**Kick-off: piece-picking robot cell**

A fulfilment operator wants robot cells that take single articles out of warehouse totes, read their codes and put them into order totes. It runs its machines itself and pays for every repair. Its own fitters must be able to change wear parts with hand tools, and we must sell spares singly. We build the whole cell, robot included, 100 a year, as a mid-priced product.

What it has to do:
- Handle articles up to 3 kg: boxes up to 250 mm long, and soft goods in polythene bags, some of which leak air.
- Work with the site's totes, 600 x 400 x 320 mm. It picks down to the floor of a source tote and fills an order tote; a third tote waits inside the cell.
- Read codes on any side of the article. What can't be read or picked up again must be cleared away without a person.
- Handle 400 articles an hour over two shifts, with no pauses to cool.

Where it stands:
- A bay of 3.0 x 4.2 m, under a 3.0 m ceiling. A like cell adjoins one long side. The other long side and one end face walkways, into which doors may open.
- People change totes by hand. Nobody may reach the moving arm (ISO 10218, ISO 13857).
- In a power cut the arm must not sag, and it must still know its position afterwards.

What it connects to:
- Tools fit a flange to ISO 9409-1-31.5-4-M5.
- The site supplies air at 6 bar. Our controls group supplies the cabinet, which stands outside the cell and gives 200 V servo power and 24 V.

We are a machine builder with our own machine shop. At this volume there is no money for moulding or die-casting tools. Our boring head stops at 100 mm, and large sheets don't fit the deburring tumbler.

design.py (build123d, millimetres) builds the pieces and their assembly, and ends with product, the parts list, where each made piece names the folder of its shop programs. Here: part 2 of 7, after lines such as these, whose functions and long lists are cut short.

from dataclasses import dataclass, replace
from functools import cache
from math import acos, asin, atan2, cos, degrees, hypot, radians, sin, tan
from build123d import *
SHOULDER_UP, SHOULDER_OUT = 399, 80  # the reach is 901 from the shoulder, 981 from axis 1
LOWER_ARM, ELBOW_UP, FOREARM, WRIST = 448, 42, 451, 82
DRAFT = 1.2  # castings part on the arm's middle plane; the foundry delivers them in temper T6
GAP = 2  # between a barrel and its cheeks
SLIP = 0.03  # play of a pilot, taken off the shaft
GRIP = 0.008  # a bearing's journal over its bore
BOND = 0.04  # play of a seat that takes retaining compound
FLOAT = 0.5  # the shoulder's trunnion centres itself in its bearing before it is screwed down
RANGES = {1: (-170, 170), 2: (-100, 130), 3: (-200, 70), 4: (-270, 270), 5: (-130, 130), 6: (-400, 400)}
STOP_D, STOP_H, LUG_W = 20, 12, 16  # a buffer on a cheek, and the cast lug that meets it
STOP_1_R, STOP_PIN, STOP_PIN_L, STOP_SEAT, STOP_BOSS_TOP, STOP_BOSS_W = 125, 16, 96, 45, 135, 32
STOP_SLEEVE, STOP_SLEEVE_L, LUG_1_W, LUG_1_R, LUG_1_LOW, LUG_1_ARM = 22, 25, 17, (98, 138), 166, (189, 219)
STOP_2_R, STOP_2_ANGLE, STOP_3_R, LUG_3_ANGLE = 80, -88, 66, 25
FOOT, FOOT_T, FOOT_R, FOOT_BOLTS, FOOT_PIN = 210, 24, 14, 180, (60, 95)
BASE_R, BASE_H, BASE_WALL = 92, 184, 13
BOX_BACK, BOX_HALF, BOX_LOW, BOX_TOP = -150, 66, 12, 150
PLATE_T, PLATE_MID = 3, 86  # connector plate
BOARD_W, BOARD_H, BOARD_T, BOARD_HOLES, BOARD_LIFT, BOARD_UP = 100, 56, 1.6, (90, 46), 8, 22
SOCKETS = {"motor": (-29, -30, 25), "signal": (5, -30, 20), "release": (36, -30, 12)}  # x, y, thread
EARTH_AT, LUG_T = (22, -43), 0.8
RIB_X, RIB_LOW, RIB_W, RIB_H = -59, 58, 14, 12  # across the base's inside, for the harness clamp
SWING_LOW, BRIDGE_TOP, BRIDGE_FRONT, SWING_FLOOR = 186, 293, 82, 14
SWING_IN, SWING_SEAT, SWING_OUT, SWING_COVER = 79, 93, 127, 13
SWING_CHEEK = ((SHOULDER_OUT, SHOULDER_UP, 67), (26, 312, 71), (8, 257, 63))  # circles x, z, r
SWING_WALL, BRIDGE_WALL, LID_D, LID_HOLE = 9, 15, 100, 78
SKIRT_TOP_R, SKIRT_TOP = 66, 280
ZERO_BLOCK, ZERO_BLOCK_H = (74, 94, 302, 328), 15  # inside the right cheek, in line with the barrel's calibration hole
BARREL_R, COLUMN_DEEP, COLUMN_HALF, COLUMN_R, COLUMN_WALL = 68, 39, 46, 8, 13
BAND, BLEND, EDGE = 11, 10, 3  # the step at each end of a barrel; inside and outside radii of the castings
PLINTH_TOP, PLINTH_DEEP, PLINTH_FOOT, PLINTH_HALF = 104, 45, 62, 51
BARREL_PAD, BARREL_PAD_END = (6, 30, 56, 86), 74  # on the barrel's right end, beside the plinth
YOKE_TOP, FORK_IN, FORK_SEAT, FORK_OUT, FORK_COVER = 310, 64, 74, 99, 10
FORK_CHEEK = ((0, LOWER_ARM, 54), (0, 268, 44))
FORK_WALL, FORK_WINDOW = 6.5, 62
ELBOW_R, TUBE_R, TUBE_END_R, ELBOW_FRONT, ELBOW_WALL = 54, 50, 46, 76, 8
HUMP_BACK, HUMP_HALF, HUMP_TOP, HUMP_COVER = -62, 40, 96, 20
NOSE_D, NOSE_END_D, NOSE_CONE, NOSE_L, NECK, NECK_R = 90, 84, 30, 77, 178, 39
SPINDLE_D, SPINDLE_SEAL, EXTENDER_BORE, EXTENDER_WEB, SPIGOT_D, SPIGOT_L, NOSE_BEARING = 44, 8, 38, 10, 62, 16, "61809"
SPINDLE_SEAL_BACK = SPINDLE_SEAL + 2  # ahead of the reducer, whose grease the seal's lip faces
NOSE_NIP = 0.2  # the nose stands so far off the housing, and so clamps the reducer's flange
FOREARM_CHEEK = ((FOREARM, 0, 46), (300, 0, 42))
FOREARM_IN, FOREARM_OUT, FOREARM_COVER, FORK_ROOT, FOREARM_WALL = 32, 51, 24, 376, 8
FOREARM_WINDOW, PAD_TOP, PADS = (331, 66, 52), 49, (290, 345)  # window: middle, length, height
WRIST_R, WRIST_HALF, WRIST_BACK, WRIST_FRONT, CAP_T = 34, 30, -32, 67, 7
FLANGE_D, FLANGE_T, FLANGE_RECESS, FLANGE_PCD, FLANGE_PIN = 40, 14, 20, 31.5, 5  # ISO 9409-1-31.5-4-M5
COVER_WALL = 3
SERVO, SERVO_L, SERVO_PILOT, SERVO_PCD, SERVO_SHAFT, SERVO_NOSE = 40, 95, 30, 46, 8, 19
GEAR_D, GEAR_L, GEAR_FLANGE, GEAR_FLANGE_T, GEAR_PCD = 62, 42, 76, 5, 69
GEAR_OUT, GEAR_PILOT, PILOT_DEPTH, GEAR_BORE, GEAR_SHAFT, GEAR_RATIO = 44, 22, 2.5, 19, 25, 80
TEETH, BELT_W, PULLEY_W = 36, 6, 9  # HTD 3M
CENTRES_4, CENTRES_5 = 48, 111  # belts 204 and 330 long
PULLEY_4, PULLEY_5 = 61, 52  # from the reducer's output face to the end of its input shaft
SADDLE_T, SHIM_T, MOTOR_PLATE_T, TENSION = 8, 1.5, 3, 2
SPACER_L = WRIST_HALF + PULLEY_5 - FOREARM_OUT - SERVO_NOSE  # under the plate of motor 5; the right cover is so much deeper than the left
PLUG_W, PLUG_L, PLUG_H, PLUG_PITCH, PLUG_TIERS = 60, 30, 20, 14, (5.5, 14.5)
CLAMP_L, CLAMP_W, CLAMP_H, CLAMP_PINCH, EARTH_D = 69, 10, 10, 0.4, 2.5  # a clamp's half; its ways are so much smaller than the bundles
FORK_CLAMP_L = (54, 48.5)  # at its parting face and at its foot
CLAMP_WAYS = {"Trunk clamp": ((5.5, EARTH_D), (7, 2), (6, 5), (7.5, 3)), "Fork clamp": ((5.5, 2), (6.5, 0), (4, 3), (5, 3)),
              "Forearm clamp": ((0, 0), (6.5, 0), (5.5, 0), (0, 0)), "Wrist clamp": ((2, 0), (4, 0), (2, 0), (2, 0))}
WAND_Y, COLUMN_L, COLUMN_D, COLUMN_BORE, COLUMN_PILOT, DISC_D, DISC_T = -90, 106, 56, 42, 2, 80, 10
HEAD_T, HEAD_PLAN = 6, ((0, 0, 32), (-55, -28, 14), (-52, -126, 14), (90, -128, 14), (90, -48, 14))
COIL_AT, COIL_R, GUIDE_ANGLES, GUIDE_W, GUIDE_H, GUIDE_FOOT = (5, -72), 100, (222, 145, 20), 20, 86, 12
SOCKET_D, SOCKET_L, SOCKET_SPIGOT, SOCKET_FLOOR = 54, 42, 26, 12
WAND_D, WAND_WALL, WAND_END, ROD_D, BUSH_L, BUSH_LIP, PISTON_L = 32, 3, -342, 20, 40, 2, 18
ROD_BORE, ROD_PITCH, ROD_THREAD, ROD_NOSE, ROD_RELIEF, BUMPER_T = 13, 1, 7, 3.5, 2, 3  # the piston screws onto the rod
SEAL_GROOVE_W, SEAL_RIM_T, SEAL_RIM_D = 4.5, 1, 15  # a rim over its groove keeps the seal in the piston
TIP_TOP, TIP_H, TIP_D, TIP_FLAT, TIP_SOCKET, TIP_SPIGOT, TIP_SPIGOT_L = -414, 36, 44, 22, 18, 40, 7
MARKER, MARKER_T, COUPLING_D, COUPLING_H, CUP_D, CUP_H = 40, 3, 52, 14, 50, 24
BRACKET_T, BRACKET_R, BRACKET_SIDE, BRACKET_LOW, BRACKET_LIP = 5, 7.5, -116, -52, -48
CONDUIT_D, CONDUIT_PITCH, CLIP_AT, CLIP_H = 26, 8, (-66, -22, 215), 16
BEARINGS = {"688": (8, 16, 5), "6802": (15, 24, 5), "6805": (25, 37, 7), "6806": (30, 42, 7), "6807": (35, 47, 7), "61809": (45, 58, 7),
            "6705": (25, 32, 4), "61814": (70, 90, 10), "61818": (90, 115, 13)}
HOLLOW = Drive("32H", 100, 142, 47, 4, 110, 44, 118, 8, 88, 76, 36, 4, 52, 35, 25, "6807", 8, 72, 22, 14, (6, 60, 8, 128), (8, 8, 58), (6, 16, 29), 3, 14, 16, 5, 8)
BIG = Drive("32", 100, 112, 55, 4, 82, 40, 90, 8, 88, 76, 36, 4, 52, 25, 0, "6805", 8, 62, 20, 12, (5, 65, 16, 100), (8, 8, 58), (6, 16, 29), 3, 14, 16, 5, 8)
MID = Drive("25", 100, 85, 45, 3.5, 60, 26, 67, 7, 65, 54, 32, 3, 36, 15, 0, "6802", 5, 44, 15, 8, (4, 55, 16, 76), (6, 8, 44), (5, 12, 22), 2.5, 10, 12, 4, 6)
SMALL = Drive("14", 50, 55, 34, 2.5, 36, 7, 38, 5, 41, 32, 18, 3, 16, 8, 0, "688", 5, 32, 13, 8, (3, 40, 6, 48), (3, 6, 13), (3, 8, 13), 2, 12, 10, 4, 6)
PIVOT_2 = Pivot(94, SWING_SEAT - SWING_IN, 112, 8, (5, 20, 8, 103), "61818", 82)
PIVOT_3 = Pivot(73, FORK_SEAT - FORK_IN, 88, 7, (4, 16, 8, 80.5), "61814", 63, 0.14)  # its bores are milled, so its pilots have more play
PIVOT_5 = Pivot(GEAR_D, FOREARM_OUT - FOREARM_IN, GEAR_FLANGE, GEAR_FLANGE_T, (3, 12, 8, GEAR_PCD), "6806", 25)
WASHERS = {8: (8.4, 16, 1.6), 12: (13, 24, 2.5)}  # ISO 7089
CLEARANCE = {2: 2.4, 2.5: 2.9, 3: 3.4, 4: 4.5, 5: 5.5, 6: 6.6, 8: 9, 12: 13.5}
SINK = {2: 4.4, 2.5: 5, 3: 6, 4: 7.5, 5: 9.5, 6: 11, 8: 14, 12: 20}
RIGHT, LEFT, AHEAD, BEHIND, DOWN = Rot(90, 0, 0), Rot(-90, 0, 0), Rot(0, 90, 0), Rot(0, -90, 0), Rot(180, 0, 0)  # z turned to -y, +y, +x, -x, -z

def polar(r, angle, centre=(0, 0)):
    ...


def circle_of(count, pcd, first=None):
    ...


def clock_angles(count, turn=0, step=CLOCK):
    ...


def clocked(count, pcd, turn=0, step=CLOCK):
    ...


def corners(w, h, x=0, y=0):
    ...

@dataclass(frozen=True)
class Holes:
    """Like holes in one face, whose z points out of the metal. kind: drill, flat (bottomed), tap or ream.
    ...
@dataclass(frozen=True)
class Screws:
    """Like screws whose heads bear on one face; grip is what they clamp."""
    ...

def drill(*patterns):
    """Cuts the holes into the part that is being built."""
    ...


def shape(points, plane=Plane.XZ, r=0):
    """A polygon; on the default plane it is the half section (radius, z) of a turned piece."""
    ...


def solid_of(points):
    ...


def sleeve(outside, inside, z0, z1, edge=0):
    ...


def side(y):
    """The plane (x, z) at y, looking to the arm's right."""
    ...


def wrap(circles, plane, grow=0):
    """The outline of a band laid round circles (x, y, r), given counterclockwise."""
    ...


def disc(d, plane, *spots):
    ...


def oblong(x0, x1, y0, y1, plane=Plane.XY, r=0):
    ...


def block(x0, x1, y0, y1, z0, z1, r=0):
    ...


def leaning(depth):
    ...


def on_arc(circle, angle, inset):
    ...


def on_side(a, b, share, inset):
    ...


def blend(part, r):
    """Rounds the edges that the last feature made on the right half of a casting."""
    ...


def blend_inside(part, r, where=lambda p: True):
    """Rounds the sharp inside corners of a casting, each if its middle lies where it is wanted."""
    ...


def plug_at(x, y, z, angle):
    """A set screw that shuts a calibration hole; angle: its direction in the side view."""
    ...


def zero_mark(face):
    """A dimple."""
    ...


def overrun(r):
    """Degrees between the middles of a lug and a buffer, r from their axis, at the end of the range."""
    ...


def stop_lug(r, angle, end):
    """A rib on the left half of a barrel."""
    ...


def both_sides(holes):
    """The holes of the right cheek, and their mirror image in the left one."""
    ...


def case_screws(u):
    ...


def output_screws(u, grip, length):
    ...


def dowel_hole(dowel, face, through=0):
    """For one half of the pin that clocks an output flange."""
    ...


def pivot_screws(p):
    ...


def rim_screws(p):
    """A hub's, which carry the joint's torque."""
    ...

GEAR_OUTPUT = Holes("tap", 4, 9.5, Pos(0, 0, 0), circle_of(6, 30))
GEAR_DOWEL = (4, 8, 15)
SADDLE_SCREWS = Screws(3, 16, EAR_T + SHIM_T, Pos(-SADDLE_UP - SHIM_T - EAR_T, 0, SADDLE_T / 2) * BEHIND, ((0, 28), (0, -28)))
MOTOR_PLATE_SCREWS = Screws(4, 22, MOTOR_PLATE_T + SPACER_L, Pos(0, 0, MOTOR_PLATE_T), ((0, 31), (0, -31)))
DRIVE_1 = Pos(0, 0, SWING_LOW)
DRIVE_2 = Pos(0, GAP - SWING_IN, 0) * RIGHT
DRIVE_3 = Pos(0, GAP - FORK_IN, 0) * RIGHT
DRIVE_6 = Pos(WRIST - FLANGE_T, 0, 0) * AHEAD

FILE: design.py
HUB_2, TRUNNION_2 = (Pos(SHOULDER_OUT, way * SWING_SEAT, SHOULDER_UP) * turn for way, turn in ((-1, RIGHT), (1, LEFT)))
HUB_3, TRUNNION_3 = (Pos(0, way * FORK_SEAT, LOWER_ARM) * turn for way, turn in ((-1, RIGHT), (1, LEFT)))
SEAT_5, TRUNNION_5 = (Pos(FOREARM, way * FOREARM_OUT, 0) * turn for way, turn in ((-1, RIGHT), (1, LEFT)))
NOSE = Pos(ELBOW_FRONT, 0, ELBOW_UP) * AHEAD
GEAR_4 = NOSE * Pos(0, 0, GEAR_L)
SERVO_4 = GEAR_4 * Pos(-CENTRES_4, 0, PULLEY_W - PULLEY_4 - SERVO_NOSE)
EXTENDER = Pos(ELBOW_FRONT + GEAR_L, 0, 0) * AHEAD
GEAR_5 = Pos(FOREARM, -WRIST_HALF, 0) * LEFT
SERVO_5 = SEAT_5 * Pos(-CENTRES_5, 0, SPACER_L)
CONNECTOR_PLATE = Location(Plane((BOX_BACK, 0, PLATE_MID), (0, -1, 0), (-1, 0, 0)))
LID = Pos(0, 0, BRIDGE_TOP)
PLUGS_2 = Pos(0, FORK_SEAT, 355) * LEFT
PLUGS_4 = Pos(374, FOREARM_OUT, 0) * LEFT * Rot(0, 0, 90)
# The harness is clamped between every joint and the nearest plugs
BASE_CLAMP, SWING_CLAMP = Pos(RIB_X, 0, RIB_LOW) * Rot(0, 0, 90) * DOWN, Pos(28, SWING_SEAT + 1.5, 298) * LEFT
COLUMN_CLAMP, FORK_CLAMP = PLUGS_2 * Pos(0, 45, 1.5), PLUGS_2 * Pos(0, -36, 1.5)
FOREARM_CLAMP, WRIST_CLAMP = PLUGS_4 * Pos(0, 44, 0), PLUGS_4 * Pos(0, -33, 0)
CLAMP_SCREWS = Screws(3, 20, CLAMP_H + 4, Pos(0, 0, CLAMP_H + 4), ((-30, 0), (30, 0)))
FORK_CLAMP_SCREWS = replace(CLAMP_SCREWS, spots=((-PLUG_PITCH, 0), (PLUG_PITCH, 0)))  # this clamp stands between the elbow stops' screws


def clamp_screws(name):
    return FORK_CLAMP_SCREWS if name == "Fork clamp" else CLAMP_SCREWS


# ================================================================ base
FOOT_GRIP = FOOT_T - 2 + WASHERS[12][2]
FOOT_SCREWS = Screws(12, 40, FOOT_GRIP, Pos(0, 0, FOOT_GRIP), corners(FOOT_BOLTS, FOOT_BOLTS))
FOOT_PINS = Holes("ream", 6, FOOT_T + 1, DOWN, (FOOT_PIN, (-FOOT_PIN[0], -FOOT_PIN[1])), True)
PLATE_SCREWS = Screws(4, 10, PLATE_T, Pos(0, 0, PLATE_T), (*corners(2 * BOX_HALF - 13, 80), (0, 58), (0, -56)))
BOARD = Pos(0, BOARD_UP, -BOARD_LIFT) * DOWN
BOARD_SCREWS = Screws(3, 8, BOARD_T, BOARD * Pos(0, 0, BOARD_T), corners(*BOARD_HOLES))
STANDOFF_HOLES = Holes("drill", 4.2, PLATE_T, Pos(0, 0, PLATE_T), corners(*BOARD_HOLES, 0, BOARD_UP), True)
EARTH_SCREW = Screws(4, 12, PLATE_T, Pos(*EARTH_AT, PLATE_T))
SOCKET_HOLES = [Holes("drill", d + 0.4, PLATE_T, Pos(x, y, PLATE_T), through=True) for x, y, d in SOCKETS.values()]
SLEEVE_LOW = SWING_LOW + HOLLOW.seat - HOLLOW.ring
BASE_STOP = Holes("drill", STOP_PIN, STOP_SEAT, Pos(STOP_1_R, 0, STOP_BOSS_TOP), sink=STOP_PIN + 2)
DRIFT_HOLE = Holes("drill", 6, STOP_SEAT + 15, BASE_STOP.face, through=True)  # a bent pin is driven out from below


@cache
def base_skin():
    with BuildPart() as part:
        extrude(oblong(-FOOT / 2, FOOT / 2, -FOOT_T, FOOT_T + leaning(FOOT / 2) / 2, side(0)), FOOT / 2, taper=DRAFT)
        fillet([e for e in part.faces().sort_by(Axis.Y)[0].edges() if abs(e.center().X) > 1], FOOT_R)
        split(bisect_by=Plane.XY)
        with BuildPart():
            extrude(oblong(BOX_BACK - 20, 0, BOX_LOW, BOX_TOP + 1, side(0)), BOX_HALF, taper=DRAFT)
            fillet([e for e in faces().sort_by(Axis.Y)[0].edges() if e.length > BOX_TOP], 8)
            split(bisect_by=Plane.YZ.offset(BOX_BACK))
        mirror(about=Plane.XZ)
        revolve(shape([(0, 4), (BASE_R + 7, 4), (BASE_R + 7, FOOT_T - 2), (BASE_R + 2, FOOT_T + 4), (BASE_R, FOOT_T + 12), (BASE_R, BASE_H, 1),
                       (0, BASE_H)]), Axis.Z)
        blend_inside(part, EDGE)
        with BuildPart():  # boss for the stop pin
            root, end, low = BASE_R - 8, STOP_1_R + STOP_BOSS_W / 2, STOP_BOSS_TOP - STOP_SEAT - 5
            extrude(shape([(root, low - 24), (end, low), (end, STOP_BOSS_TOP), (root, STOP_BOSS_TOP)], side(0)), STOP_BOSS_W / 2, taper=DRAFT)
            fillet([e for e in faces().sort_by(Axis.Y)[0].edges() if e.center().X > BASE_R], EDGE)
            mirror(about=Plane.XZ)
    return part.part


@cache
def base_room():
    inside = BASE_R - BASE_WALL
    with BuildPart() as part:
        revolve(shape([(0, -30), (inside - 6, -30), (inside - 6, FOOT_T - 6), (inside, FOOT_T), (inside, SLEEVE_LOW, 4), (0, SLEEVE_LOW)]), Axis.Z)
        extrude(oblong(12 - BOX_HALF, BOX_HALF - 12, PLATE_MID - 50, PLATE_MID + 53, Plane.YZ.offset(BOX_BACK - 30), 6), 30 - BOX_BACK - inside - 8)
        extrude(oblong(12 - BOX_HALF, BOX_HALF - 12, PLATE_MID - 50, SLEEVE_LOW - 4, Plane.YZ.offset(-inside - 10), 6), inside)
        extrude(oblong(RIB_X - RIB_W / 2, RIB_X + RIB_W / 2, RIB_LOW, RIB_LOW + RIB_H, side(0), 2), BASE_R, both=True, mode=Mode.SUBTRACT)
    return part.part


def lead_notch(u):
    """Lets the motor's lead pass the ring as the drive goes in."""
    return Holes("flat", u.notch, u.ring, Pos(0, u.can / 2 + 1, u.seat))


def drive_seat(u):
    """The bore that takes a drive unit, with the ring that it is screwed to."""
    r = u.seat_d / 2
    with BuildPart() as part:
        revolve(shape([(0, 0), (r + 1.5, 0), (r + 1.5, -0.01), (r, -1.5), (r, u.seat), (u.can / 2 + 1, u.seat),
                       (u.can / 2 + 1, u.seat - u.ring), (0, u.seat - u.ring)]), Axis.Z)
        with Locations(lead_notch(u).face):
            Cylinder(u.notch / 2, u.ring, align=(Align.CENTER, Align.CENTER, Align.MAX))
    return part.part


def base_holes():
    return [FOOT_SCREWS.spot_faced(4), case_screws(HOLLOW).tapped(HOLLOW.ring).at(DRIVE_1), FOOT_PINS, BASE_STOP, DRIFT_HOLE,
            PLATE_SCREWS.tapped().at(CONNECTOR_PLATE), CLAMP_SCREWS.tapped().at(BASE_CLAMP), zero_mark(Pos(BASE_R, 0, BASE_H - 12) * AHEAD)]


def make_base():
    with BuildPart() as part:
        add(base_skin())
        add(base_room(), mode=Mode.SUBTRACT)
        add(DRIVE_1 * drive_seat(HOLLOW), mode=Mode.SUBTRACT)
        drill(*base_holes())
    return part.part


def stop_pin_section():
    r, shank = STOP_PIN / 2, (STOP_PIN - BOND) / 2
    return [(0, 0), (shank, 0, 1), (shank, STOP_SEAT), (r, STOP_SEAT + 2), (r, STOP_PIN_L, 1), (0, STOP_PIN_L)]


def make_stop_pin():
    with BuildPart() as part:
        revolve(shape(stop_pin_section()), Axis.Z)
    return part.part


def make_connector_plate():
    with BuildPart() as part:
        extrude(oblong(-BOX_HALF, BOX_HALF, -62, 64, r=8), PLATE_T)
        drill(PLATE_SCREWS.clear(), EARTH_SCREW.clear(), STANDOFF_HOLES, *SOCKET_HOLES)
    return part.part


def make_panel_socket(d, out, inside):
    """A round socket or button with a collar in front of the panel, whose face is z = 0."""
    with BuildPart() as part:
        revolve(shape([(0, -inside), (d / 2, -inside, 0.8), (d / 2, 0), (d / 2 + 2.5, 0), (d / 2 + 2.5, 3, 0.5), (d / 2 - 1, 3),
                       (d / 2 - 1, out, 0.5), (d / 2 - 3, out), (d / 2 - 3, out - 3), (0, out - 3)]), Axis.Z)
        add(block(d / 2 - 4, d / 2 - 2, -1, 1, out - 3, out - 0.5))  # key
    return part.part


def make_earth_lug(d, barrel=-8):
    with BuildPart() as part:
        extrude(wrap(((0, 0, d), (0, 7, 1.8)), Plane.XY), -LUG_T)
        extrude(disc(3.6, Plane.XY, (0, 7)), barrel)
        extrude(disc(d + 0.3, Plane.XY), -LUG_T, mode=Mode.SUBTRACT)
    return part.part


def make_board():
    with BuildPart() as part:
        extrude(oblong(-BOARD_W / 2, BOARD_W / 2, -BOARD_H / 2, BOARD_H / 2), BOARD_T)
        drill(Holes("drill", 3.2, BOARD_T, Pos(0, 0, BOARD_T), corners(*BOARD_HOLES), True))
    return part.part


def make_standoff():
    with BuildPart() as part:
        revolve(shape(sleeve(4.2, 3, 0, BOARD_LIFT + PLATE_T)), Axis.Z)
    return part.part


# ================================================================ covers
@dataclass(frozen=True)
class Cover:
    """A side cover on a cheek; each screw (x, z, outward direction) sits in a notch of the rim."""

    circles: tuple
    y: float
    depth: float
    edge: float
    seat: float
    screw: tuple
    notches: tuple

    def screws(self):
        return Screws(*self.screw, self.seat, Pos(0, -self.y - self.seat, 0) * RIGHT, tuple(n[:2] for n in self.notches))


def swing_notches():
    top, belly, low = SWING_CHEEK
    return (on_arc(top, 36, 4.5), on_arc(top, 115, 4.5), on_arc(belly, 150, 4.5), on_arc(low, 205, 4.5), on_arc(low, -55, 4.5),
            on_side(low, top, 0.42, 4.5), on_side(low, top, 0.9, 4.5))


def mirrored_notches(notches, about_x):
    return (*notches, *((x, -z, -a) if about_x else (-x, z, 180 - a) for x, z, a in notches))


SWING_LID = Cover(SWING_CHEEK, SWING_OUT, SWING_COVER, 8, 5, (4, 12), swing_notches())
FORK_LID = Cover(FORK_CHEEK, FORK_OUT, FORK_COVER, 7, 4, (3, 10),
                 mirrored_notches((on_arc(FORK_CHEEK[0], 18, 4), on_side(*FORK_CHEEK[::-1], 0.68, 4), on_side(*FORK_CHEEK[::-1], 0.26, 4),
                                   on_arc(FORK_CHEEK[1], -55, 4)), False))
FOREARM_LID = Cover(FOREARM_CHEEK, FOREARM_OUT, FOREARM_COVER, 10, 10, (3, 16),
                    mirrored_notches((on_arc(FOREARM_CHEEK[0], 45, 4.5), on_side(*FOREARM_CHEEK, 0.5, 4.5),
                                      on_arc(FOREARM_CHEEK[1], 105, 4.5)), True))


def make_cover(c, relief=0):
    face, sink = side(-c.y), SINK[c.screw[0]] + 0.5
    with BuildPart() as room:
        extrude(wrap(c.circles, face, -COVER_WALL), c.depth - COVER_WALL)
        fillet(room.faces().sort_by(Axis.Y)[0].edges(), c.edge - COVER_WALL)
        extrude(disc(sink + 3.6, face, *c.screws().spots), c.depth, mode=Mode.SUBTRACT)
        if relief:
            extrude(disc(relief, face, c.circles[0][:2]), c.seat - 1.5)
    with BuildPart() as part:
        extrude(wrap(c.circles, face), c.depth)
        fillet(part.faces().sort_by(Axis.Y)[0].edges(), c.edge)
        add(room.part, mode=Mode.SUBTRACT)
        with BuildSketch(face.offset(c.seat)):
            for x, z, angle in c.notches:
                with Locations(polar(sink / 2, angle, (x, z))):
                    SlotCenterToCenter(sink, sink, rotation=angle)
        extrude(amount=c.depth, mode=Mode.SUBTRACT)
        drill(c.screws().clear())
    return part.part


def make_right_swing_cover():
    return make_cover(SWING_LID)


def make_left_swing_cover():
    with BuildPart() as part:
        add(make_cover(SWING_LID))
        mirror(about=Plane.XZ, mode=Mode.REPLACE)
    return part.part


def make_fork_cover():
    return make_cover(FORK_LID)


def make_forearm_cover():
    return make_cover(FOREARM_LID, GEAR_FLANGE + 0.8)


def make_belt_cover():
    """On the forearm's right, behind the bracket."""
    return make_cover(replace(FOREARM_LID, depth=FOREARM_COVER + SPACER_L), GEAR_FLANGE + 0.8)


def cheek_pocket(c, floor, wall, boss):
    """The hollow of a cheek, with a boss for each of the cover's screws. It runs on 30 past the rim."""
    with BuildPart() as part:
        extrude(wrap(c.circles, side(-floor), -wall), c.y + 30 - floor)
        fillet(part.faces().sort_by(Axis.Y)[-1].edges(), EDGE)
        extrude(disc(boss, side(-floor), *c.screws().spots), c.y + 30 - floor, mode=Mode.SUBTRACT)
    return part.part


# ================================================================ swing
SWING_SCREWS = output_screws(HOLLOW, SWING_FLOOR - 1.5 + WASHERS[8][2], 30).at(DRIVE_1)
LID_SCREWS = Screws(4, 10, PLATE_T, Pos(0, 0, PLATE_T), circle_of(4, 89, 0), "ISO7380")
BRIDGE_PLUG = plug_at(BRIDGE_FRONT, 0, 279, 0)
STOP_2_SCREW = Screws(8, 25, PIVOT_2.web, TRUNNION_2, (polar(STOP_2_R, -STOP_2_ANGLE),))
STOP_THREAD = Holes("tap", 8, STOP_H, Pos(0, 0, 0), through=True)
LINER_1, LINER_1_L, LINER_WALL, LINER_4, LINER_4_L = 22, 168, 1, 18, 74
SWING_EARTH = Pos(0, SWING_SEAT, 322) * LEFT
LINK_EARTH_SCREW = Screws(4, 10, LUG_T + 0.5, Pos(0, 0, LUG_T + 0.5))
LOOSE_PIVOT = replace(PIVOT_2, bore=PIVOT_2.bore + FLOAT)


@cache
def swing_gap():
    """What the lower arm's barrel swings in, and the bridge's front."""
    with BuildPart() as part:
        add(block(-120, 200, -SWING_IN, SWING_IN, BRIDGE_TOP, 520, 4))
        add(block(BRIDGE_FRONT, 200, -SWING_IN, SWING_IN, BRIDGE_TOP - 50, 520, 4))
    return part.part


@cache
def swing_skin():
    with BuildPart() as part:
        extrude(wrap(SWING_CHEEK, side(0), leaning(SWING_OUT)), SWING_OUT, taper=DRAFT)
        add(swing_gap(), mode=Mode.SUBTRACT)
        blend(part, EDGE)
        mirror(about=Plane.XZ)
        revolve(shape([(0, SWING_LOW), (BASE_R, SWING_LOW, 1), (BASE_R, SWING_LOW + 12), (SKIRT_TOP_R, SKIRT_TOP), (SKIRT_TOP_R - 12, BRIDGE_TOP - 1),
                       (0, BRIDGE_TOP - 1)]), Axis.Z)
        blend_inside(part, EDGE + 1, lambda p: p.Z < SWING_CHEEK[2][1] - 7)
        with BuildPart():
            extrude(oblong(*ZERO_BLOCK, side(-SWING_IN), EDGE), ZERO_BLOCK_H, dir=(0, 1, 0), taper=DRAFT)
            fillet(faces().sort_by(Axis.Y)[-1].edges(), 2)
        with BuildPart():  # the stop's lug, under an arm that passes over the pin
            root, (inner, end), (low, top) = 18 - BASE_R, (-r for r in LUG_1_R), LUG_1_ARM
            extrude(shape([(end - 2, low), (root, low), (root, top + 16), (end - 2, top)], side(0), EDGE), STOP_BOSS_W / 2, taper=DRAFT)
            extrude(oblong(end, inner, LUG_1_LOW, low + 2 * EDGE, side(0), EDGE), LUG_1_W / 2, taper=DRAFT)
            mirror(about=Plane.XZ)
    return part.part


@cache
def swing_room():
    floor, roof = SWING_LOW + SWING_FLOOR, BRIDGE_TOP - BRIDGE_WALL
    with BuildSketch(side(0)) as window:
        add(wrap(SWING_CHEEK, Plane.XY, -BRIDGE_WALL))
        add(oblong(-SWING_OUT, BRIDGE_FRONT - BRIDGE_WALL, floor, roof), mode=Mode.INTERSECT)
        fillet([v for v in window.vertices() if v.Y > roof - 1], 6)
    with BuildPart() as part:
        add(cheek_pocket(SWING_LID, SWING_SEAT + 1.5, SWING_WALL, 11))
        extrude(window.sketch, SWING_SEAT + 2)
        mirror(about=Plane.XZ)
        revolve(shape([(0, floor), (BASE_R - 12, floor, 5), (SKIRT_TOP_R - 11, roof, 5), (LID_HOLE / 2, roof), (LID_HOLE / 2, BRIDGE_TOP + 20),
                       (0, BRIDGE_TOP + 20)]), Axis.Z)
    return part.part


def pivot_seat(p):
    return [(0, 2), (p.flange / 2 + 0.5, 2), (p.flange / 2 + 0.5, 0), (p.bore / 2, 0, 0.5), (p.bore / 2, -p.web - 1), (0, -p.web - 1)]


def swing_earth_holes():
    return [Holes("flat", 20, 1.5, SWING_EARTH * Pos(0, 0, 1.5)), LINK_EARTH_SCREW.tapped(PIVOT_2.web).at(SWING_EARTH)]


def swing_holes():
    return [SWING_SCREWS.spot_faced(1.5), dowel_hole(HOLLOW.dowel, DRIVE_1 * DOWN), STOP_2_SCREW.clear(1.5), CLAMP_SCREWS.tapped().at(SWING_CLAMP),
            Holes("ream", LINER_1 + SLIP, SWING_FLOOR + 3, Pos(0, 0, SWING_LOW + SWING_FLOOR), through=True), *swing_earth_holes(),
            LID_SCREWS.tapped(BRIDGE_WALL).at(LID), BRIDGE_PLUG.tapped(), zero_mark(Pos(BASE_R, 0, SWING_LOW + 6) * AHEAD),
            rim_screws(PIVOT_2).tapped(PIVOT_2.web).at(HUB_2), pivot_screws(PIVOT_2).tapped(PIVOT_2.web).at(TRUNNION_2),
            *both_sides(SWING_LID.screws().tapped())]


def make_swing():
    with BuildPart() as part:
        add(swing_skin())
        add(swing_room(), mode=Mode.SUBTRACT)
        revolve(shape([(0, SWING_LOW), ((HOLLOW.recess - SLIP) / 2, SWING_LOW), ((HOLLOW.recess - SLIP) / 2, SWING_LOW - 3, 0.4),
                       (0, SWING_LOW - 3)]), Axis.Z)
        add([HUB_2 * solid_of(pivot_seat(PIVOT_2)), TRUNNION_2 * solid_of(pivot_seat(LOOSE_PIVOT))], mode=Mode.SUBTRACT)
        drill(*swing_holes())
    return part.part


def make_bridge_lid():
    with BuildPart() as part:
        extrude(disc(LID_D, Plane.XY), PLATE_T)
        drill(LID_SCREWS.clear())
    return part.part


def make_end_stop():
    """Polyurethane on a steel core, which is screwed to the inside of a cheek."""
    with BuildPart() as part:
        revolve(shape(sleeve(STOP_D, 0, -STOP_H, 0, 1)), Axis.Z)
        drill(STOP_THREAD)
    return part.part


# ================================================================ lower arm
BARREL_HALF = SWING_IN - GAP
CLIP_SCREW = Screws(5, 16, 8, Pos(-COLUMN_DEEP - 9, 6, CLIP_AT[2]) * BEHIND)
PIN_ANGLE, EYE_END = 42, -84
BARREL_PLUGS = [plug_at(x, y, z, angle) for r, y, angle in ((BARREL_R + 5, -46, PIN_ANGLE), (BARREL_R, -54, -90)) for x, z in [polar(r, angle)]]
STOP_3_SCREWS = Screws(8, 20, PIVOT_3.web, TRUNNION_3, tuple(polar(STOP_3_R, end + way * overrun(STOP_3_R) - LUG_3_ANGLE)
                                                             for end, way in zip(RANGES[3], (-1, 1))))
PLUG_SCREWS, PLUG_SEAT = Screws(4, 16, 8, Pos(0, 0, 8), ((-14, 0), (14, 0))), 70
ARM_EARTH = PLUGS_2 * Pos(-13, 26, 0) * Rot(0, 0, -90)
EYE = Holes("drill", 6, 20, Pos(EYE_END + 8, -10, 0) * RIGHT, through=True)
# The milling fixture's screws go through the eye and through these
FIXTURE_HOLES = Holes("drill", 5, FORK_SEAT + 1.5 - FORK_IN, Pos(0, -FORK_SEAT - 1.5, LOWER_ARM) * RIGHT, (polar(50.5, -70), polar(50.5, -110)), True)


def barrel(r, half):
    """The right half of a joint's barrel."""
    return RIGHT * solid_of([(0, 0), (r + leaning(half - BAND), 0), (r, half - BAND), (r - 1, half - BAND), (r - 1 - leaning(BAND), half), (0, half)])


@cache
def fork_gap():
    with BuildPart() as part:
        add(block(-90, 90, -FORK_IN, FORK_IN, YOKE_TOP, LOWER_ARM + 90, 12))
    return part.part


@cache
def lower_arm_skin():
    with BuildPart() as part:
        extrude(wrap(FORK_CHEEK, side(0), leaning(FORK_OUT)), FORK_OUT, taper=DRAFT)
        with BuildPart():
            extrude(oblong(-COLUMN_DEEP - 1, COLUMN_DEEP + 1, 40, YOKE_TOP - 10, side(0)), COLUMN_HALF, taper=DRAFT)
            fillet([e for e in faces().sort_by(Axis.Y)[0].edges() if e.length > 200], COLUMN_R)
        blend(part, BLEND)
        add(fork_gap(), mode=Mode.SUBTRACT)
        blend(part, EDGE)
        with BuildPart():
            extrude(shape([(-PLINTH_FOOT, 12), (PLINTH_FOOT, 12), (PLINTH_DEEP, PLINTH_TOP), (-PLINTH_DEEP, PLINTH_TOP)], side(0)), PLINTH_HALF,
                    taper=DRAFT)
            fillet([e for e in faces().sort_by(Axis.Y)[0].edges() if abs(e.center().X) > 1], COLUMN_R + 2)
        add(barrel(BARREL_R, BARREL_HALF))
        with BuildPart():  # eye for the gate and the fixture
            extrude(oblong(EYE_END - 4, -50, -12, 12, side(0)), 10, taper=DRAFT)
            split(bisect_by=Plane.YZ.offset(EYE_END))
        with BuildPart():  # boss for a calibration pin
            extrude(disc(16, side(0), polar(BARREL_R - 2, PIN_ANGLE)), 56, taper=DRAFT)
            fillet(faces().sort_by(Axis.Y)[0].edges(), 5)
        mirror(about=Plane.XZ)
        blend_inside(part, EDGE, lambda p: BARREL_R / 2 < p.Z < BARREL_R + 1)
        with BuildPart():
            extrude(oblong(*BARREL_PAD, side(10 - PLINTH_HALF), EDGE + 1), BARREL_PAD_END + 10 - PLINTH_HALF, taper=DRAFT)
            fillet(faces().sort_by(Axis.Y)[0].edges(), 2)
        for end, way in zip(RANGES[2], (-1, 1)):
            add(stop_lug(STOP_2_R, STOP_2_ANGLE + end + way * overrun(STOP_2_R), BARREL_HALF - 2))
    return part.part


@cache
def lower_arm_room():
    ring = BARREL_HALF + BIG.seat - BIG.ring  # the far side of the drive's ring, to the right of the middle
    deep, half, low = COLUMN_DEEP - COLUMN_WALL, COLUMN_HALF - COLUMN_WALL, FORK_CHEEK[1]
    with BuildPart() as part:
        add(cheek_pocket(FORK_LID, FORK_SEAT + 1.5, FORK_WALL, 10))
        extrude(wrap(((0, low[1] - 3, FORK_WINDOW / 2), *((x, YOKE_TOP - COLUMN_WALL - 10, 10) for x in (23, -23))), side(0)), FORK_SEAT + 2)
        mirror(about=Plane.XZ)
        add(block(-deep, deep, -half, half, BARREL_R + 2, low[1] + 12, 6))
        add(block(-deep, deep, 2 - ring, PLINTH_HALF - 11, 20, PLINTH_TOP - COLUMN_WALL, 6))
        add(LEFT * solid_of([(0, -ring), (BARREL_R - 9, -ring, 3), (BARREL_R - 9, 57, 4), (53, 57), (53, BARREL_HALF + 30), (0, BARREL_HALF + 30)]))
    return part.part


def bearing_seat(name, face):
    _, d, w = BEARINGS[name]
    r = (d + BOND) / 2
    return [(0, face + 1), (r + 1.5, face + 1), (r, face - 0.5), (r, face - w), (0, face - w)]


def lower_arm_holes():
    return [STOP_3_SCREWS.clear(1.5), case_screws(BIG).tapped(BIG.ring).at(DRIVE_2), PLUG_SCREWS.tapped(PIVOT_3.web).at(PLUGS_2),
            LINK_EARTH_SCREW.tapped(PIVOT_3.web).at(ARM_EARTH), CLAMP_SCREWS.tapped().at(COLUMN_CLAMP), FORK_CLAMP_SCREWS.tapped().at(FORK_CLAMP),
            rim_screws(PIVOT_3).tapped(PIVOT_3.web).at(HUB_3), pivot_screws(PIVOT_3).tapped(PIVOT_3.web).at(TRUNNION_3),
            *both_sides(FORK_LID.screws().tapped()),
            CLIP_SCREW.tapped(COLUMN_WALL + 1.5),
            *(s.tapped() for s in BARREL_PLUGS), EYE, *both_sides(FIXTURE_HOLES)]


def make_lower_arm():
    with BuildPart() as part:
        add(lower_arm_skin())
        add(lower_arm_room(), mode=Mode.SUBTRACT)
        add([DRIVE_2 * drive_seat(BIG), LEFT * solid_of(bearing_seat(PIVOT_2.bearing, BARREL_HALF))], mode=Mode.SUBTRACT)
        add([at * solid_of(pivot_seat(PIVOT_3)) for at in (HUB_3, TRUNNION_3)], mode=Mode.SUBTRACT)
        add(PLUGS_2 * solid_of(sleeve(PLUG_SEAT, 0, 0, 2)), mode=Mode.SUBTRACT)
        drill(*lower_arm_holes())
    return part.part


def column_x(column):
    return (column - 1.5) * PLUG_PITCH


def socket(column, tier, end, out=-3):
    """The floor of one of a plug block's sockets, or a point in front of it."""
    return column_x(column), end * (PLUG_L / 2 + out), PLUG_TIERS[tier]


def make_plug_block():
    """A keyed socket for each cable, where the leads of a link's motors part from the trunk."""
    with BuildPart() as part:
        extrude(oblong(-PLUG_W / 2, PLUG_W / 2, -PLUG_L / 2, PLUG_L / 2, r=2), PLUG_H)
        with Locations(*(socket(column, tier, end, 0) for column in range(4) for tier in (0, 1) for end in (-1, 1))):
            Box(PLUG_PITCH - 2, 6, 8, mode=Mode.SUBTRACT)
        drill(PLUG_SCREWS.clear(PLUG_H - PLUG_SCREWS.grip))
    return part.part

def make_clamp(name):
    """One of two like halves; the earth wire lies in the middle."""
    with BuildSketch(Plane.XZ) as ways:
        with Locations((0, CLAMP_H)):
            Circle((EARTH_D - CLAMP_PINCH) / 2)
        for column, (bundle, lead) in enumerate(CLAMP_WAYS[name]):
            if bundle:
                with Locations((column_x(column), CLAMP_H)):
                    Circle((bundle - CLAMP_PINCH) / 2)
            if lead:
                with Locations((column_x(column), 0)):
                    SlotOverall(2 * (lead - CLAMP_PINCH), lead, rotation=90)
    with BuildPart() as part:
        length, foot = FORK_CLAMP_L if name == "Fork clamp" else (CLAMP_L, CLAMP_L)
        extrude(oblong(-foot / 2, foot / 2, -CLAMP_W / 2, CLAMP_W / 2, r=1.5), CLAMP_H)
        extrude(oblong(-length / 2, length / 2, -CLAMP_W / 2, CLAMP_W / 2, Plane.XY.offset(CLAMP_H), 1.5), -3)
        extrude(ways.sketch, CLAMP_W, both=True, mode=Mode.SUBTRACT)
        drill(Holes("drill", CLEARANCE[3], CLAMP_H, DOWN, clamp_screws(name).spots, True, SINK[3], 2 * CLAMP_H - CLAMP_SCREWS.grip))
    return part.part


# ================================================================ elbow housing, nose and extender
ELBOW_HALF = FORK_IN - GAP
NOSE_SCREWS = Screws(3, 60, 53, Pos(0, 0, 53), clocked(8, GEAR_PCD))
HUMP_SCREWS = Screws(3, 10, 4, Pos(0, 0, HUMP_TOP + 4), corners(66, 2 * HUMP_HALF - 8, -6))
ELBOW_EARTH = Pos(38, 28, HUMP_TOP) * Rot(0, 0, -90)  # under the cover
EXTENDER_L = NECK - ELBOW_FRONT - GEAR_L
JOURNAL_END = NOSE_L - GEAR_L - 1  # the bearing's shoulder on the extender
EXTENDER_SCREWS = Screws(4, 18, EXTENDER_WEB, Pos(0, 0, EXTENDER_WEB), GEAR_OUTPUT.spots)
ELBOW_PLUGS = [plug_at(65, 0, ELBOW_UP - TUBE_R - 7, -90), *(plug_at(x, y, z, -55) for y in (-14, -42) for x, z in [polar(ELBOW_R + 0.3, -55)])]
# With these out, forearm and wrist come off as one; they lie under the coil of cables
NECK_SCREWS = [Screws(5, 16, NECK_R - 0.4 - SPIGOT_D / 2, Rot(0, 0, angle) * Pos(NECK_R - 0.4, 0, EXTENDER_L - SPIGOT_L / 2) * AHEAD, standard="ISO10642")
               for angle in clock_angles(6)]


@cache
def elbow_skin():
    with BuildPart() as part:
        add(barrel(ELBOW_R, ELBOW_HALF))
        with BuildPart():
            extrude(shape([(-30, -10), (30, -10), (ELBOW_FRONT + 12, 50), (ELBOW_FRONT + 12, HUMP_TOP + 12), (HUMP_BACK - 1, HUMP_TOP + 12),
                           (HUMP_BACK - 1, 36)], side(0)), HUMP_HALF, taper=DRAFT)
            fillet([e for e in faces().sort_by(Axis.Y)[0].edges() if e.center().X < -35], 8)
            add(block(-100, ELBOW_FRONT, -100, 100, -100, HUMP_TOP), mode=Mode.INTERSECT)
        with BuildPart():
            add(Pos(0, 0, ELBOW_UP) * AHEAD * solid_of([(0, -20), (TUBE_R - 12, -20), (TUBE_R, 4), (TUBE_R, 44), (TUBE_END_R, ELBOW_FRONT - 6),
                                                        (TUBE_END_R, ELBOW_FRONT), (0, ELBOW_FRONT)]))
            split(bisect_by=Plane.XZ)
        with BuildPart():  # rib for a calibration pin
            extrude(oblong(30, ELBOW_FRONT - 1, ELBOW_UP - TUBE_R - 7, ELBOW_UP, side(0), 5), 9, taper=DRAFT)
            fillet(faces().sort_by(Axis.Y)[0].edges(), EDGE)
        mirror(about=Plane.XZ)
        blend_inside(part, EDGE, lambda p: p.X < -20 and abs(p.Y) < HUMP_HALF + 1)
        add(stop_lug(STOP_3_R, LUG_3_ANGLE, ELBOW_HALF - 2))
    return part.part


@cache
def elbow_room():
    ring, half, front = ELBOW_HALF + MID.seat - MID.ring, HUMP_HALF - ELBOW_WALL, ELBOW_FRONT - ELBOW_WALL
    with BuildPart() as part:
        add(block(HUMP_BACK + 7, front, -half, half, ELBOW_UP - 4, HUMP_TOP + 30, 4))
        add(Pos(0, 0, ELBOW_UP) * AHEAD * solid_of([(0, 4), (TUBE_R - 9, 4, 4), (TUBE_R - 9, 44), (TUBE_END_R - 8, front, 3), (21, front),
                                                    (21, ELBOW_FRONT + 30), (0, ELBOW_FRONT + 30)]))
        extrude(disc(MID.d + 14, side(-ring)), ELBOW_HALF, mode=Mode.SUBTRACT)
        for y, behind in ((-1, 7), (1, 19)):  # bosses for the motor's saddle; the left one also takes the earth lug
            x = (SERVO_4 * Pos(0, 0, SADDLE_T / 2)).position.X
            add(block(x - behind, x + 7, *sorted((y * 23, y * 50)), HUMP_TOP - 16, HUMP_TOP + 40, 3), mode=Mode.SUBTRACT)
        add(LEFT * solid_of([(0, -ring), (ELBOW_R - 7, -ring, 3), (ELBOW_R - 7, 47, 3), (41, 47), (41, ELBOW_HALF + 30), (0, ELBOW_HALF + 30)]))
    return part.part


def elbow_holes():
    return [case_screws(MID).tapped(MID.ring).at(DRIVE_3), NOSE_SCREWS.tapped(ELBOW_WALL + 2).at(NOSE), HUMP_SCREWS.tapped(),
            SADDLE_SCREWS.tapped().at(SERVO_4), LINK_EARTH_SCREW.tapped().at(ELBOW_EARTH), *(s.tapped() for s in ELBOW_PLUGS)]


def make_elbow_housing():
    with BuildPart() as part:
        add(elbow_skin())
        add(elbow_room(), mode=Mode.SUBTRACT)
        add([DRIVE_3 * drive_seat(MID), LEFT * solid_of(bearing_seat(PIVOT_3.bearing, ELBOW_HALF))], mode=Mode.SUBTRACT)
        drill(*elbow_holes())
    return part.part


def make_elbow_cover():
    def dome(inset, edge):
        with BuildPart() as part:
            extrude(oblong(HUMP_BACK + inset, ELBOW_FRONT - 2 - inset, inset - HUMP_HALF, HUMP_HALF - inset, Plane.XY.offset(HUMP_TOP), 10 - inset),
                    HUMP_COVER - inset)
            fillet(part.faces().sort_by(Axis.Z)[-1].edges(), edge)
        return part.part

    with BuildPart() as room:
        add(dome(2.5, 6.5))
        extrude(disc(10, Plane.XY.offset(HUMP_TOP), *HUMP_SCREWS.spots), HUMP_COVER, mode=Mode.SUBTRACT)
    with BuildPart() as part:
        add(dome(0, 9))
        add(room.part, mode=Mode.SUBTRACT)
        with BuildSketch(Plane.XY.offset(HUMP_TOP + HUMP_SCREWS.grip)):
            with Locations(*((x, y + (3 if y > 0 else -3)) for x, y in HUMP_SCREWS.spots)):
                SlotCenterToCenter(6, 6.5, rotation=90)
        extrude(amount=HUMP_COVER, mode=Mode.SUBTRACT)
        drill(HUMP_SCREWS.clear())
    return part.part


def nose_section():
    """The forearm's second bearing slides in its long bore, 36 ahead of the reducer's race."""
    seat, seal = (BEARINGS[NOSE_BEARING][1] + BOND) / 2, GEAR_L + SPINDLE_SEAL_BACK
    return [(seat, NOSE_L, 0.5), (NECK_R, NOSE_L, 0.5), (NECK_R, NOSE_CONE), (NOSE_END_D / 2, NOSE_CONE, 1), (NOSE_D / 2, 10),
            (NOSE_D / 2, NOSE_NIP, 0.6), (GEAR_FLANGE / 2 + 0.2, NOSE_NIP, 0.5), (GEAR_FLANGE / 2 + 0.2, GEAR_FLANGE_T),
            (GEAR_D / 2, GEAR_FLANGE_T, 0.4), (GEAR_D / 2, seal), (seat, seal)]


def nose_holes():
    return [NOSE_SCREWS.clear(NOSE_L - NOSE_SCREWS.grip, NOSE_SCREWS.grip - GEAR_FLANGE_T)]


def make_nose():
    with BuildPart() as part:
        revolve(shape(nose_section()), Axis.Z)
        drill(*nose_holes())
    return part.part


def extender_section():
    d, _, w = BEARINGS[NOSE_BEARING]
    journal, collar, floor = (d + GRIP) / 2, JOURNAL_END + 2, EXTENDER_L - SPIGOT_L - 0.5
    return [(EXTENDER_BORE / 2, floor, 0.6), (SPIGOT_D / 2, floor), (SPIGOT_D / 2, EXTENDER_L, 0.5), (NECK_R, EXTENDER_L, 0.5), (NECK_R, collar, 0.5),
            (d / 2 + 1.5, collar), (d / 2 + 1.5, JOURNAL_END), (journal, JOURNAL_END), (journal, JOURNAL_END - w - 1),
            (SPINDLE_D / 2, JOURNAL_END - w - 3), (SPINDLE_D / 2, 0, 0.4), (GEAR_PILOT / 2, 0, 0.3), (GEAR_PILOT / 2, PILOT_DEPTH),
            (LINER_4 / 2, PILOT_DEPTH), (LINER_4 / 2, EXTENDER_WEB), (EXTENDER_BORE / 2, EXTENDER_WEB)]


def extender_holes():
    return [Holes("drill", CLEARANCE[4], EXTENDER_WEB, DOWN, GEAR_OUTPUT.spots, True), dowel_hole(GEAR_DOWEL, DOWN, EXTENDER_WEB),
            *(Holes("drill", CLEARANCE[5], s.grip + 1, s.face * Pos(0, 0, 0.4), through=True, sink=12) for s in NECK_SCREWS)]


def make_extender():
    with BuildPart() as part:
        revolve(shape(extender_section()), Axis.Z)
        drill(*extender_holes())
    return part.part


# ================================================================ forearm and wrist
BRACKET_SCREWS = Screws(5, 14, BRACKET_T, Pos(0, 0, PAD_TOP + BRACKET_T), tuple((x, y) for x in PADS for y in (-14, 14)))
GEAR_5_SCREWS = pivot_screws(PIVOT_5)
WRIST_SCREWS = Screws(4, 12, 4, Pos(0, 4 - WRIST_HALF, 0) * LEFT, GEAR_OUTPUT.spots)
CAP_SCREWS = Screws(3, 10, 3.5, Pos(WRIST_BACK - 3.5, 0, 0) * BEHIND, ((26, 0), (-26, 0)))
FLANGE_SCREWS = output_screws(SMALL, 5, 10)
TOOL_SCREWS = Screws(5, 16, DISC_T, Pos(0, 0, DISC_T), circle_of(4, FLANGE_PCD))
FOREARM_PLUG = plug_at(300, 0, -FOREARM_CHEEK[1][2] - 1, -90)
FOREARM_EARTH = Pos(343, FOREARM_OUT, 32) * LEFT * Rot(0, 0, 90)  # under the left cover
WRIST_EARTH = Pos(WRIST_BACK, 25.5, 0) * AHEAD * Rot(0, 0, 180)  # under the cap
WRIST_EARTH_SCREW = Screws(3, 8, LUG_T + 0.4, Pos(0, 0, -LUG_T - 0.4) * DOWN, standard="ISO7380")
ACCESS = 40  # the core's way through the forearm


@cache
def wrist_gap():
    with BuildPart() as part:
        add(block(FORK_ROOT, FOREARM + 90, -FOREARM_IN, FOREARM_IN, -90, 90, 4))
    return part.part


@cache
def forearm_skin():
    with BuildPart() as part:
        extrude(wrap(FOREARM_CHEEK, side(0), leaning(FOREARM_OUT)), FOREARM_OUT, taper=DRAFT)
        for x in PADS:
            with BuildPart():
                extrude(oblong(x - 10, x + 10, 20, PAD_TOP + 8, side(0)), 24, taper=DRAFT)
                split(bisect_by=Plane.XY.offset(PAD_TOP), keep=Keep.BOTTOM)
        add(wrist_gap(), mode=Mode.SUBTRACT)
        blend(part, EDGE)
        mirror(about=Plane.XZ)
        spigot = (SPIGOT_D - SLIP) / 2
        add(AHEAD * solid_of([(0, NECK - SPIGOT_L), (spigot, NECK - SPIGOT_L, 0.8), (spigot, NECK), (NECK_R, NECK, 0.8), (NECK_R, 225),
                              (NECK_R + 3, 285), (0, 285)]))
        blend_inside(part, EDGE, lambda p: p.X > PADS[1] - 15)
    return part.part


@cache
def forearm_room():
    x, length, height = FOREARM_WINDOW
    with BuildPart() as part:
        add(block(272, FORK_ROOT - FOREARM_WALL, FOREARM_WALL - FOREARM_OUT, FOREARM_OUT - FOREARM_WALL, -height / 2, height / 2 + 2, 6))
        add(block(296, FORK_ROOT - FOREARM_WALL, -36, 36, -30, 34, 6))
        extrude(oblong(x - length / 2, x + length / 2, -height / 2 + 2, height / 2 - 2, side(FOREARM_OUT + 30), 6), 2 * FOREARM_OUT + 60)
        add(AHEAD * solid_of([(0, NECK - 46), (ACCESS / 2, NECK - 46), (ACCESS / 2, NECK + 4), (NECK_R - 8, NECK + 16), (NECK_R - 8, 270),
                              (ACCESS / 2, 284), (ACCESS / 2, FORK_ROOT + 10), (0, FORK_ROOT + 10)]))
    return part.part


def forearm_holes():
    return [*(s.tapped((SPIGOT_D - ACCESS) / 2 + 0.2).at(EXTENDER) for s in NECK_SCREWS), BRACKET_SCREWS.tapped(),
            MOTOR_PLATE_SCREWS.tapped().at(SERVO_5), PLUG_SCREWS.tapped().at(PLUGS_4), FOREARM_PLUG.tapped(),
            LINK_EARTH_SCREW.tapped().at(FOREARM_EARTH), *(CLAMP_SCREWS.tapped().at(at) for at in (FOREARM_CLAMP, WRIST_CLAMP)),
            zero_mark(Pos(FOREARM, FOREARM_IN + 6, FOREARM_CHEEK[0][2] + 0.5)),
            *both_sides(GEAR_5_SCREWS.tapped().at(SEAT_5)), *both_sides(FOREARM_LID.screws().tapped())]


def make_forearm():
    with BuildPart() as part:
        add(forearm_skin())
        add(forearm_room(), mode=Mode.SUBTRACT)
        add([at * solid_of([(0, 0), (GEAR_D / 2 + 0.5, 0), (GEAR_D / 2, -0.5), (GEAR_D / 2, -PIVOT_5.web - 1), (0, -PIVOT_5.web - 1)])
             for at in (SEAT_5, TRUNNION_5)], mode=Mode.SUBTRACT)
        drill(*forearm_holes())
    return part.part


def make_access_plug():
    r = ACCESS / 2 + 1  # over its cored hole
    with BuildPart() as part:
        revolve(shape([(0, 1.5), (r + 2, 1.5, 0.8), (r + 2, 0), (r, 0), (r, -7, 1.5), (r - 4.5, -7), (r - 4.5, -0.5), (0, -0.5)]), Axis.Z)
    return part.part


WRIST_WAY = 38


def wrist_section():
    """Radius and x."""
    seat, inside = WRIST - FLANGE_T + SMALL.seat, SMALL.can / 2 + 1
    return [(SMALL.d / 2, WRIST_FRONT, 0.5), (WRIST_R - 3, WRIST_FRONT), (WRIST_R, WRIST_FRONT - 8), (WRIST_R, WRIST_BACK + 8),
            (WRIST_HALF, WRIST_BACK), (inside, WRIST_BACK, 0.5), (inside, seat), (SMALL.d / 2, seat)]


def wrist_holes():
    right = Pos(0, -WRIST_HALF, 0) * RIGHT
    return [Holes("drill", CLEARANCE[4], 4, right, GEAR_OUTPUT.spots, True), dowel_hole(GEAR_DOWEL, right),
            Holes("flat", SINK[4], WRIST_HALF - 4 - 10, Pos(0, -10, 0) * LEFT, GEAR_OUTPUT.spots), lead_notch(SMALL).at(DRIVE_6),
            case_screws(SMALL).tapped().at(DRIVE_6), CAP_SCREWS.tapped(), WRIST_EARTH_SCREW.tapped().at(WRIST_EARTH),
            *(zero_mark(Pos(x, 0, WRIST_R)) for x in (0, WRIST_FRONT - 12))]


def make_wrist_body():
    with BuildPart() as part:
        revolve(shape(wrist_section(), Plane((0, 0, 0), (0, 0, 1), (0, 1, 0))), Axis.X)
        add(block(-100, 100, -WRIST_HALF, WRIST_HALF, -100, 100), mode=Mode.INTERSECT)
        add(LEFT * solid_of(bearing_seat(PIVOT_5.bearing, WRIST_HALF)), mode=Mode.SUBTRACT)
        extrude(disc(WRIST_WAY, side(WRIST_HALF)), WRIST_HALF, mode=Mode.SUBTRACT)
        extrude(disc(GEAR_PILOT, side(PILOT_DEPTH - WRIST_HALF)), PILOT_DEPTH, mode=Mode.SUBTRACT)
        drill(*wrist_holes())
    return part.part


def make_wrist_cap():
    with BuildPart() as part:
        extrude(disc(2 * WRIST_HALF, Plane.YZ.offset(WRIST_BACK)), -CAP_T)
        fillet(part.faces().sort_by(Axis.X)[0].edges(), 3)
        extrude(disc(SMALL.can, Plane.YZ.offset(WRIST_BACK)), COVER_WALL - CAP_T, mode=Mode.SUBTRACT)
        extrude(wrap(((0, 0, 3.3), (0, 7, 3.3)), Plane(WRIST_EARTH)), -3.3, mode=Mode.SUBTRACT)  # room for the earth lug
        drill(CAP_SCREWS.clear(CAP_T - CAP_SCREWS.grip))
    return part.part


def tool_flange_section():
    pilot = (SMALL.recess - SLIP) / 2
    return [(0, FLANGE_SCREWS.grip), (FLANGE_RECESS / 2, FLANGE_SCREWS.grip), (FLANGE_RECESS / 2, FLANGE_T, 0.5), (FLANGE_D / 2, FLANGE_T, 0.5),
            (FLANGE_D / 2, 0, 0.3), (pilot, 0), (pilot, -3, 0.4), (0, -3)]


def tool_flange_holes():
    top = Pos(0, 0, FLANGE_T)
    return [FLANGE_SCREWS.clear(), Holes("tap", 5, 8, top, TOOL_SCREWS.spots), Holes("ream", FLANGE_PIN, 7, top, ((FLANGE_PCD / 2, 0),)),
            dowel_hole(SMALL.dowel, DOWN), zero_mark(Pos(0, FLANGE_D / 2, FLANGE_T / 2) * LEFT)]


def make_tool_flange():
    with BuildPart() as part:
        revolve(shape(tool_flange_section()), Axis.Z)
        drill(*tool_flange_holes())
    return part.part


# ================================================================ tool
HEAD_TOP = -COLUMN_L
HEAD_LOW = HEAD_TOP - HEAD_T
TIP_LOW = TIP_TOP - TIP_H
WAND_TOP = HEAD_LOW - SOCKET_FLOOR
PISTON_LOW = WAND_END + BUSH_L + BUMPER_T
ROD_TOP, ROD_LOW = PISTON_LOW + PISTON_L, TIP_TOP - TIP_SOCKET
SEAL_SEAT = PISTON_L - SEAL_RIM_T - SEAL_GROOVE_W
SPRING_L = WAND_TOP - ROD_TOP
SOCKET_END = HEAD_T + 10
COLUMN_SCREWS = Screws(4, 12, HEAD_T - COLUMN_PILOT, Pos(0, 0, HEAD_LOW) * DOWN, circle_of(4, (COLUMN_D + COLUMN_BORE) / 2))
COLUMN_END, COLUMN_DOWEL = COLUMN_L + COLUMN_PILOT, (4, 8, (COLUMN_D + COLUMN_BORE) / 4)  # a recess centres the head, and a pin clocks it
FLANGE_DOWEL = (FLANGE_PIN, 12, FLANGE_PCD / 2)
SOCKET_SCREWS = Screws(4, 14, HEAD_T, Pos(0, WAND_Y, HEAD_TOP), circle_of(4, 43))
MANIFOLD_SCREWS = Screws(4, 10, 4.5, Pos(0, 0, HEAD_TOP + 4.5), ((-20, -132), (22, -132), (26, -73), (73, -73)))
GUIDES = [Pos(*COIL_AT, HEAD_TOP) * Rot(0, 0, angle) for angle in GUIDE_ANGLES]
GUIDE_SCREWS = Screws(4, 18, GUIDE_FOOT, Pos(0, 0, GUIDE_FOOT), ((62, 0), (75, 0)))
SWITCH_AT, LAMP_AT = (-46, -70), (62, -120)
TIP_SHOULDER, TIP_END = 0.5 - TIP_H, -TIP_H - TIP_SPIGOT_L  # the coupling seats on the magnets, clear of the shoulder
MARKER_SEAT = Pos(0, -TIP_FLAT, TIP_SHOULDER + MARKER / 2) * RIGHT
MAGNETS, MAGNET_D, MAGNET_T = circle_of(6, 25), 8, 3


def tool_column_section():
    pilot, outside = (FLANGE_RECESS - SLIP) / 2, (COLUMN_D - SLIP) / 2
    return [(6, -4), (pilot, -4, 0.5), (pilot, 0), (DISC_D / 2, 0, 0.8), (DISC_D / 2, DISC_T, 0.8), (outside, DISC_T),
            (outside, COLUMN_END, 0.5), (COLUMN_BORE / 2, COLUMN_END, 0.5), (COLUMN_BORE / 2, DISC_T), (6, DISC_T)]


def tool_column_holes():
    return [Holes("drill", CLEARANCE[5], DISC_T, DOWN, TOOL_SCREWS.spots, True),
            Holes("ream", FLANGE_PIN, DISC_T, DOWN, ((FLANGE_PCD / 2, 0),), True), COLUMN_SCREWS.tapped().at(DOWN),
            dowel_hole(COLUMN_DOWEL, Pos(0, 0, COLUMN_END))]


def make_tool_column():
    with BuildPart() as part:
        revolve(shape(tool_column_section()), Axis.Z)
        drill(*tool_column_holes())
    return part.part
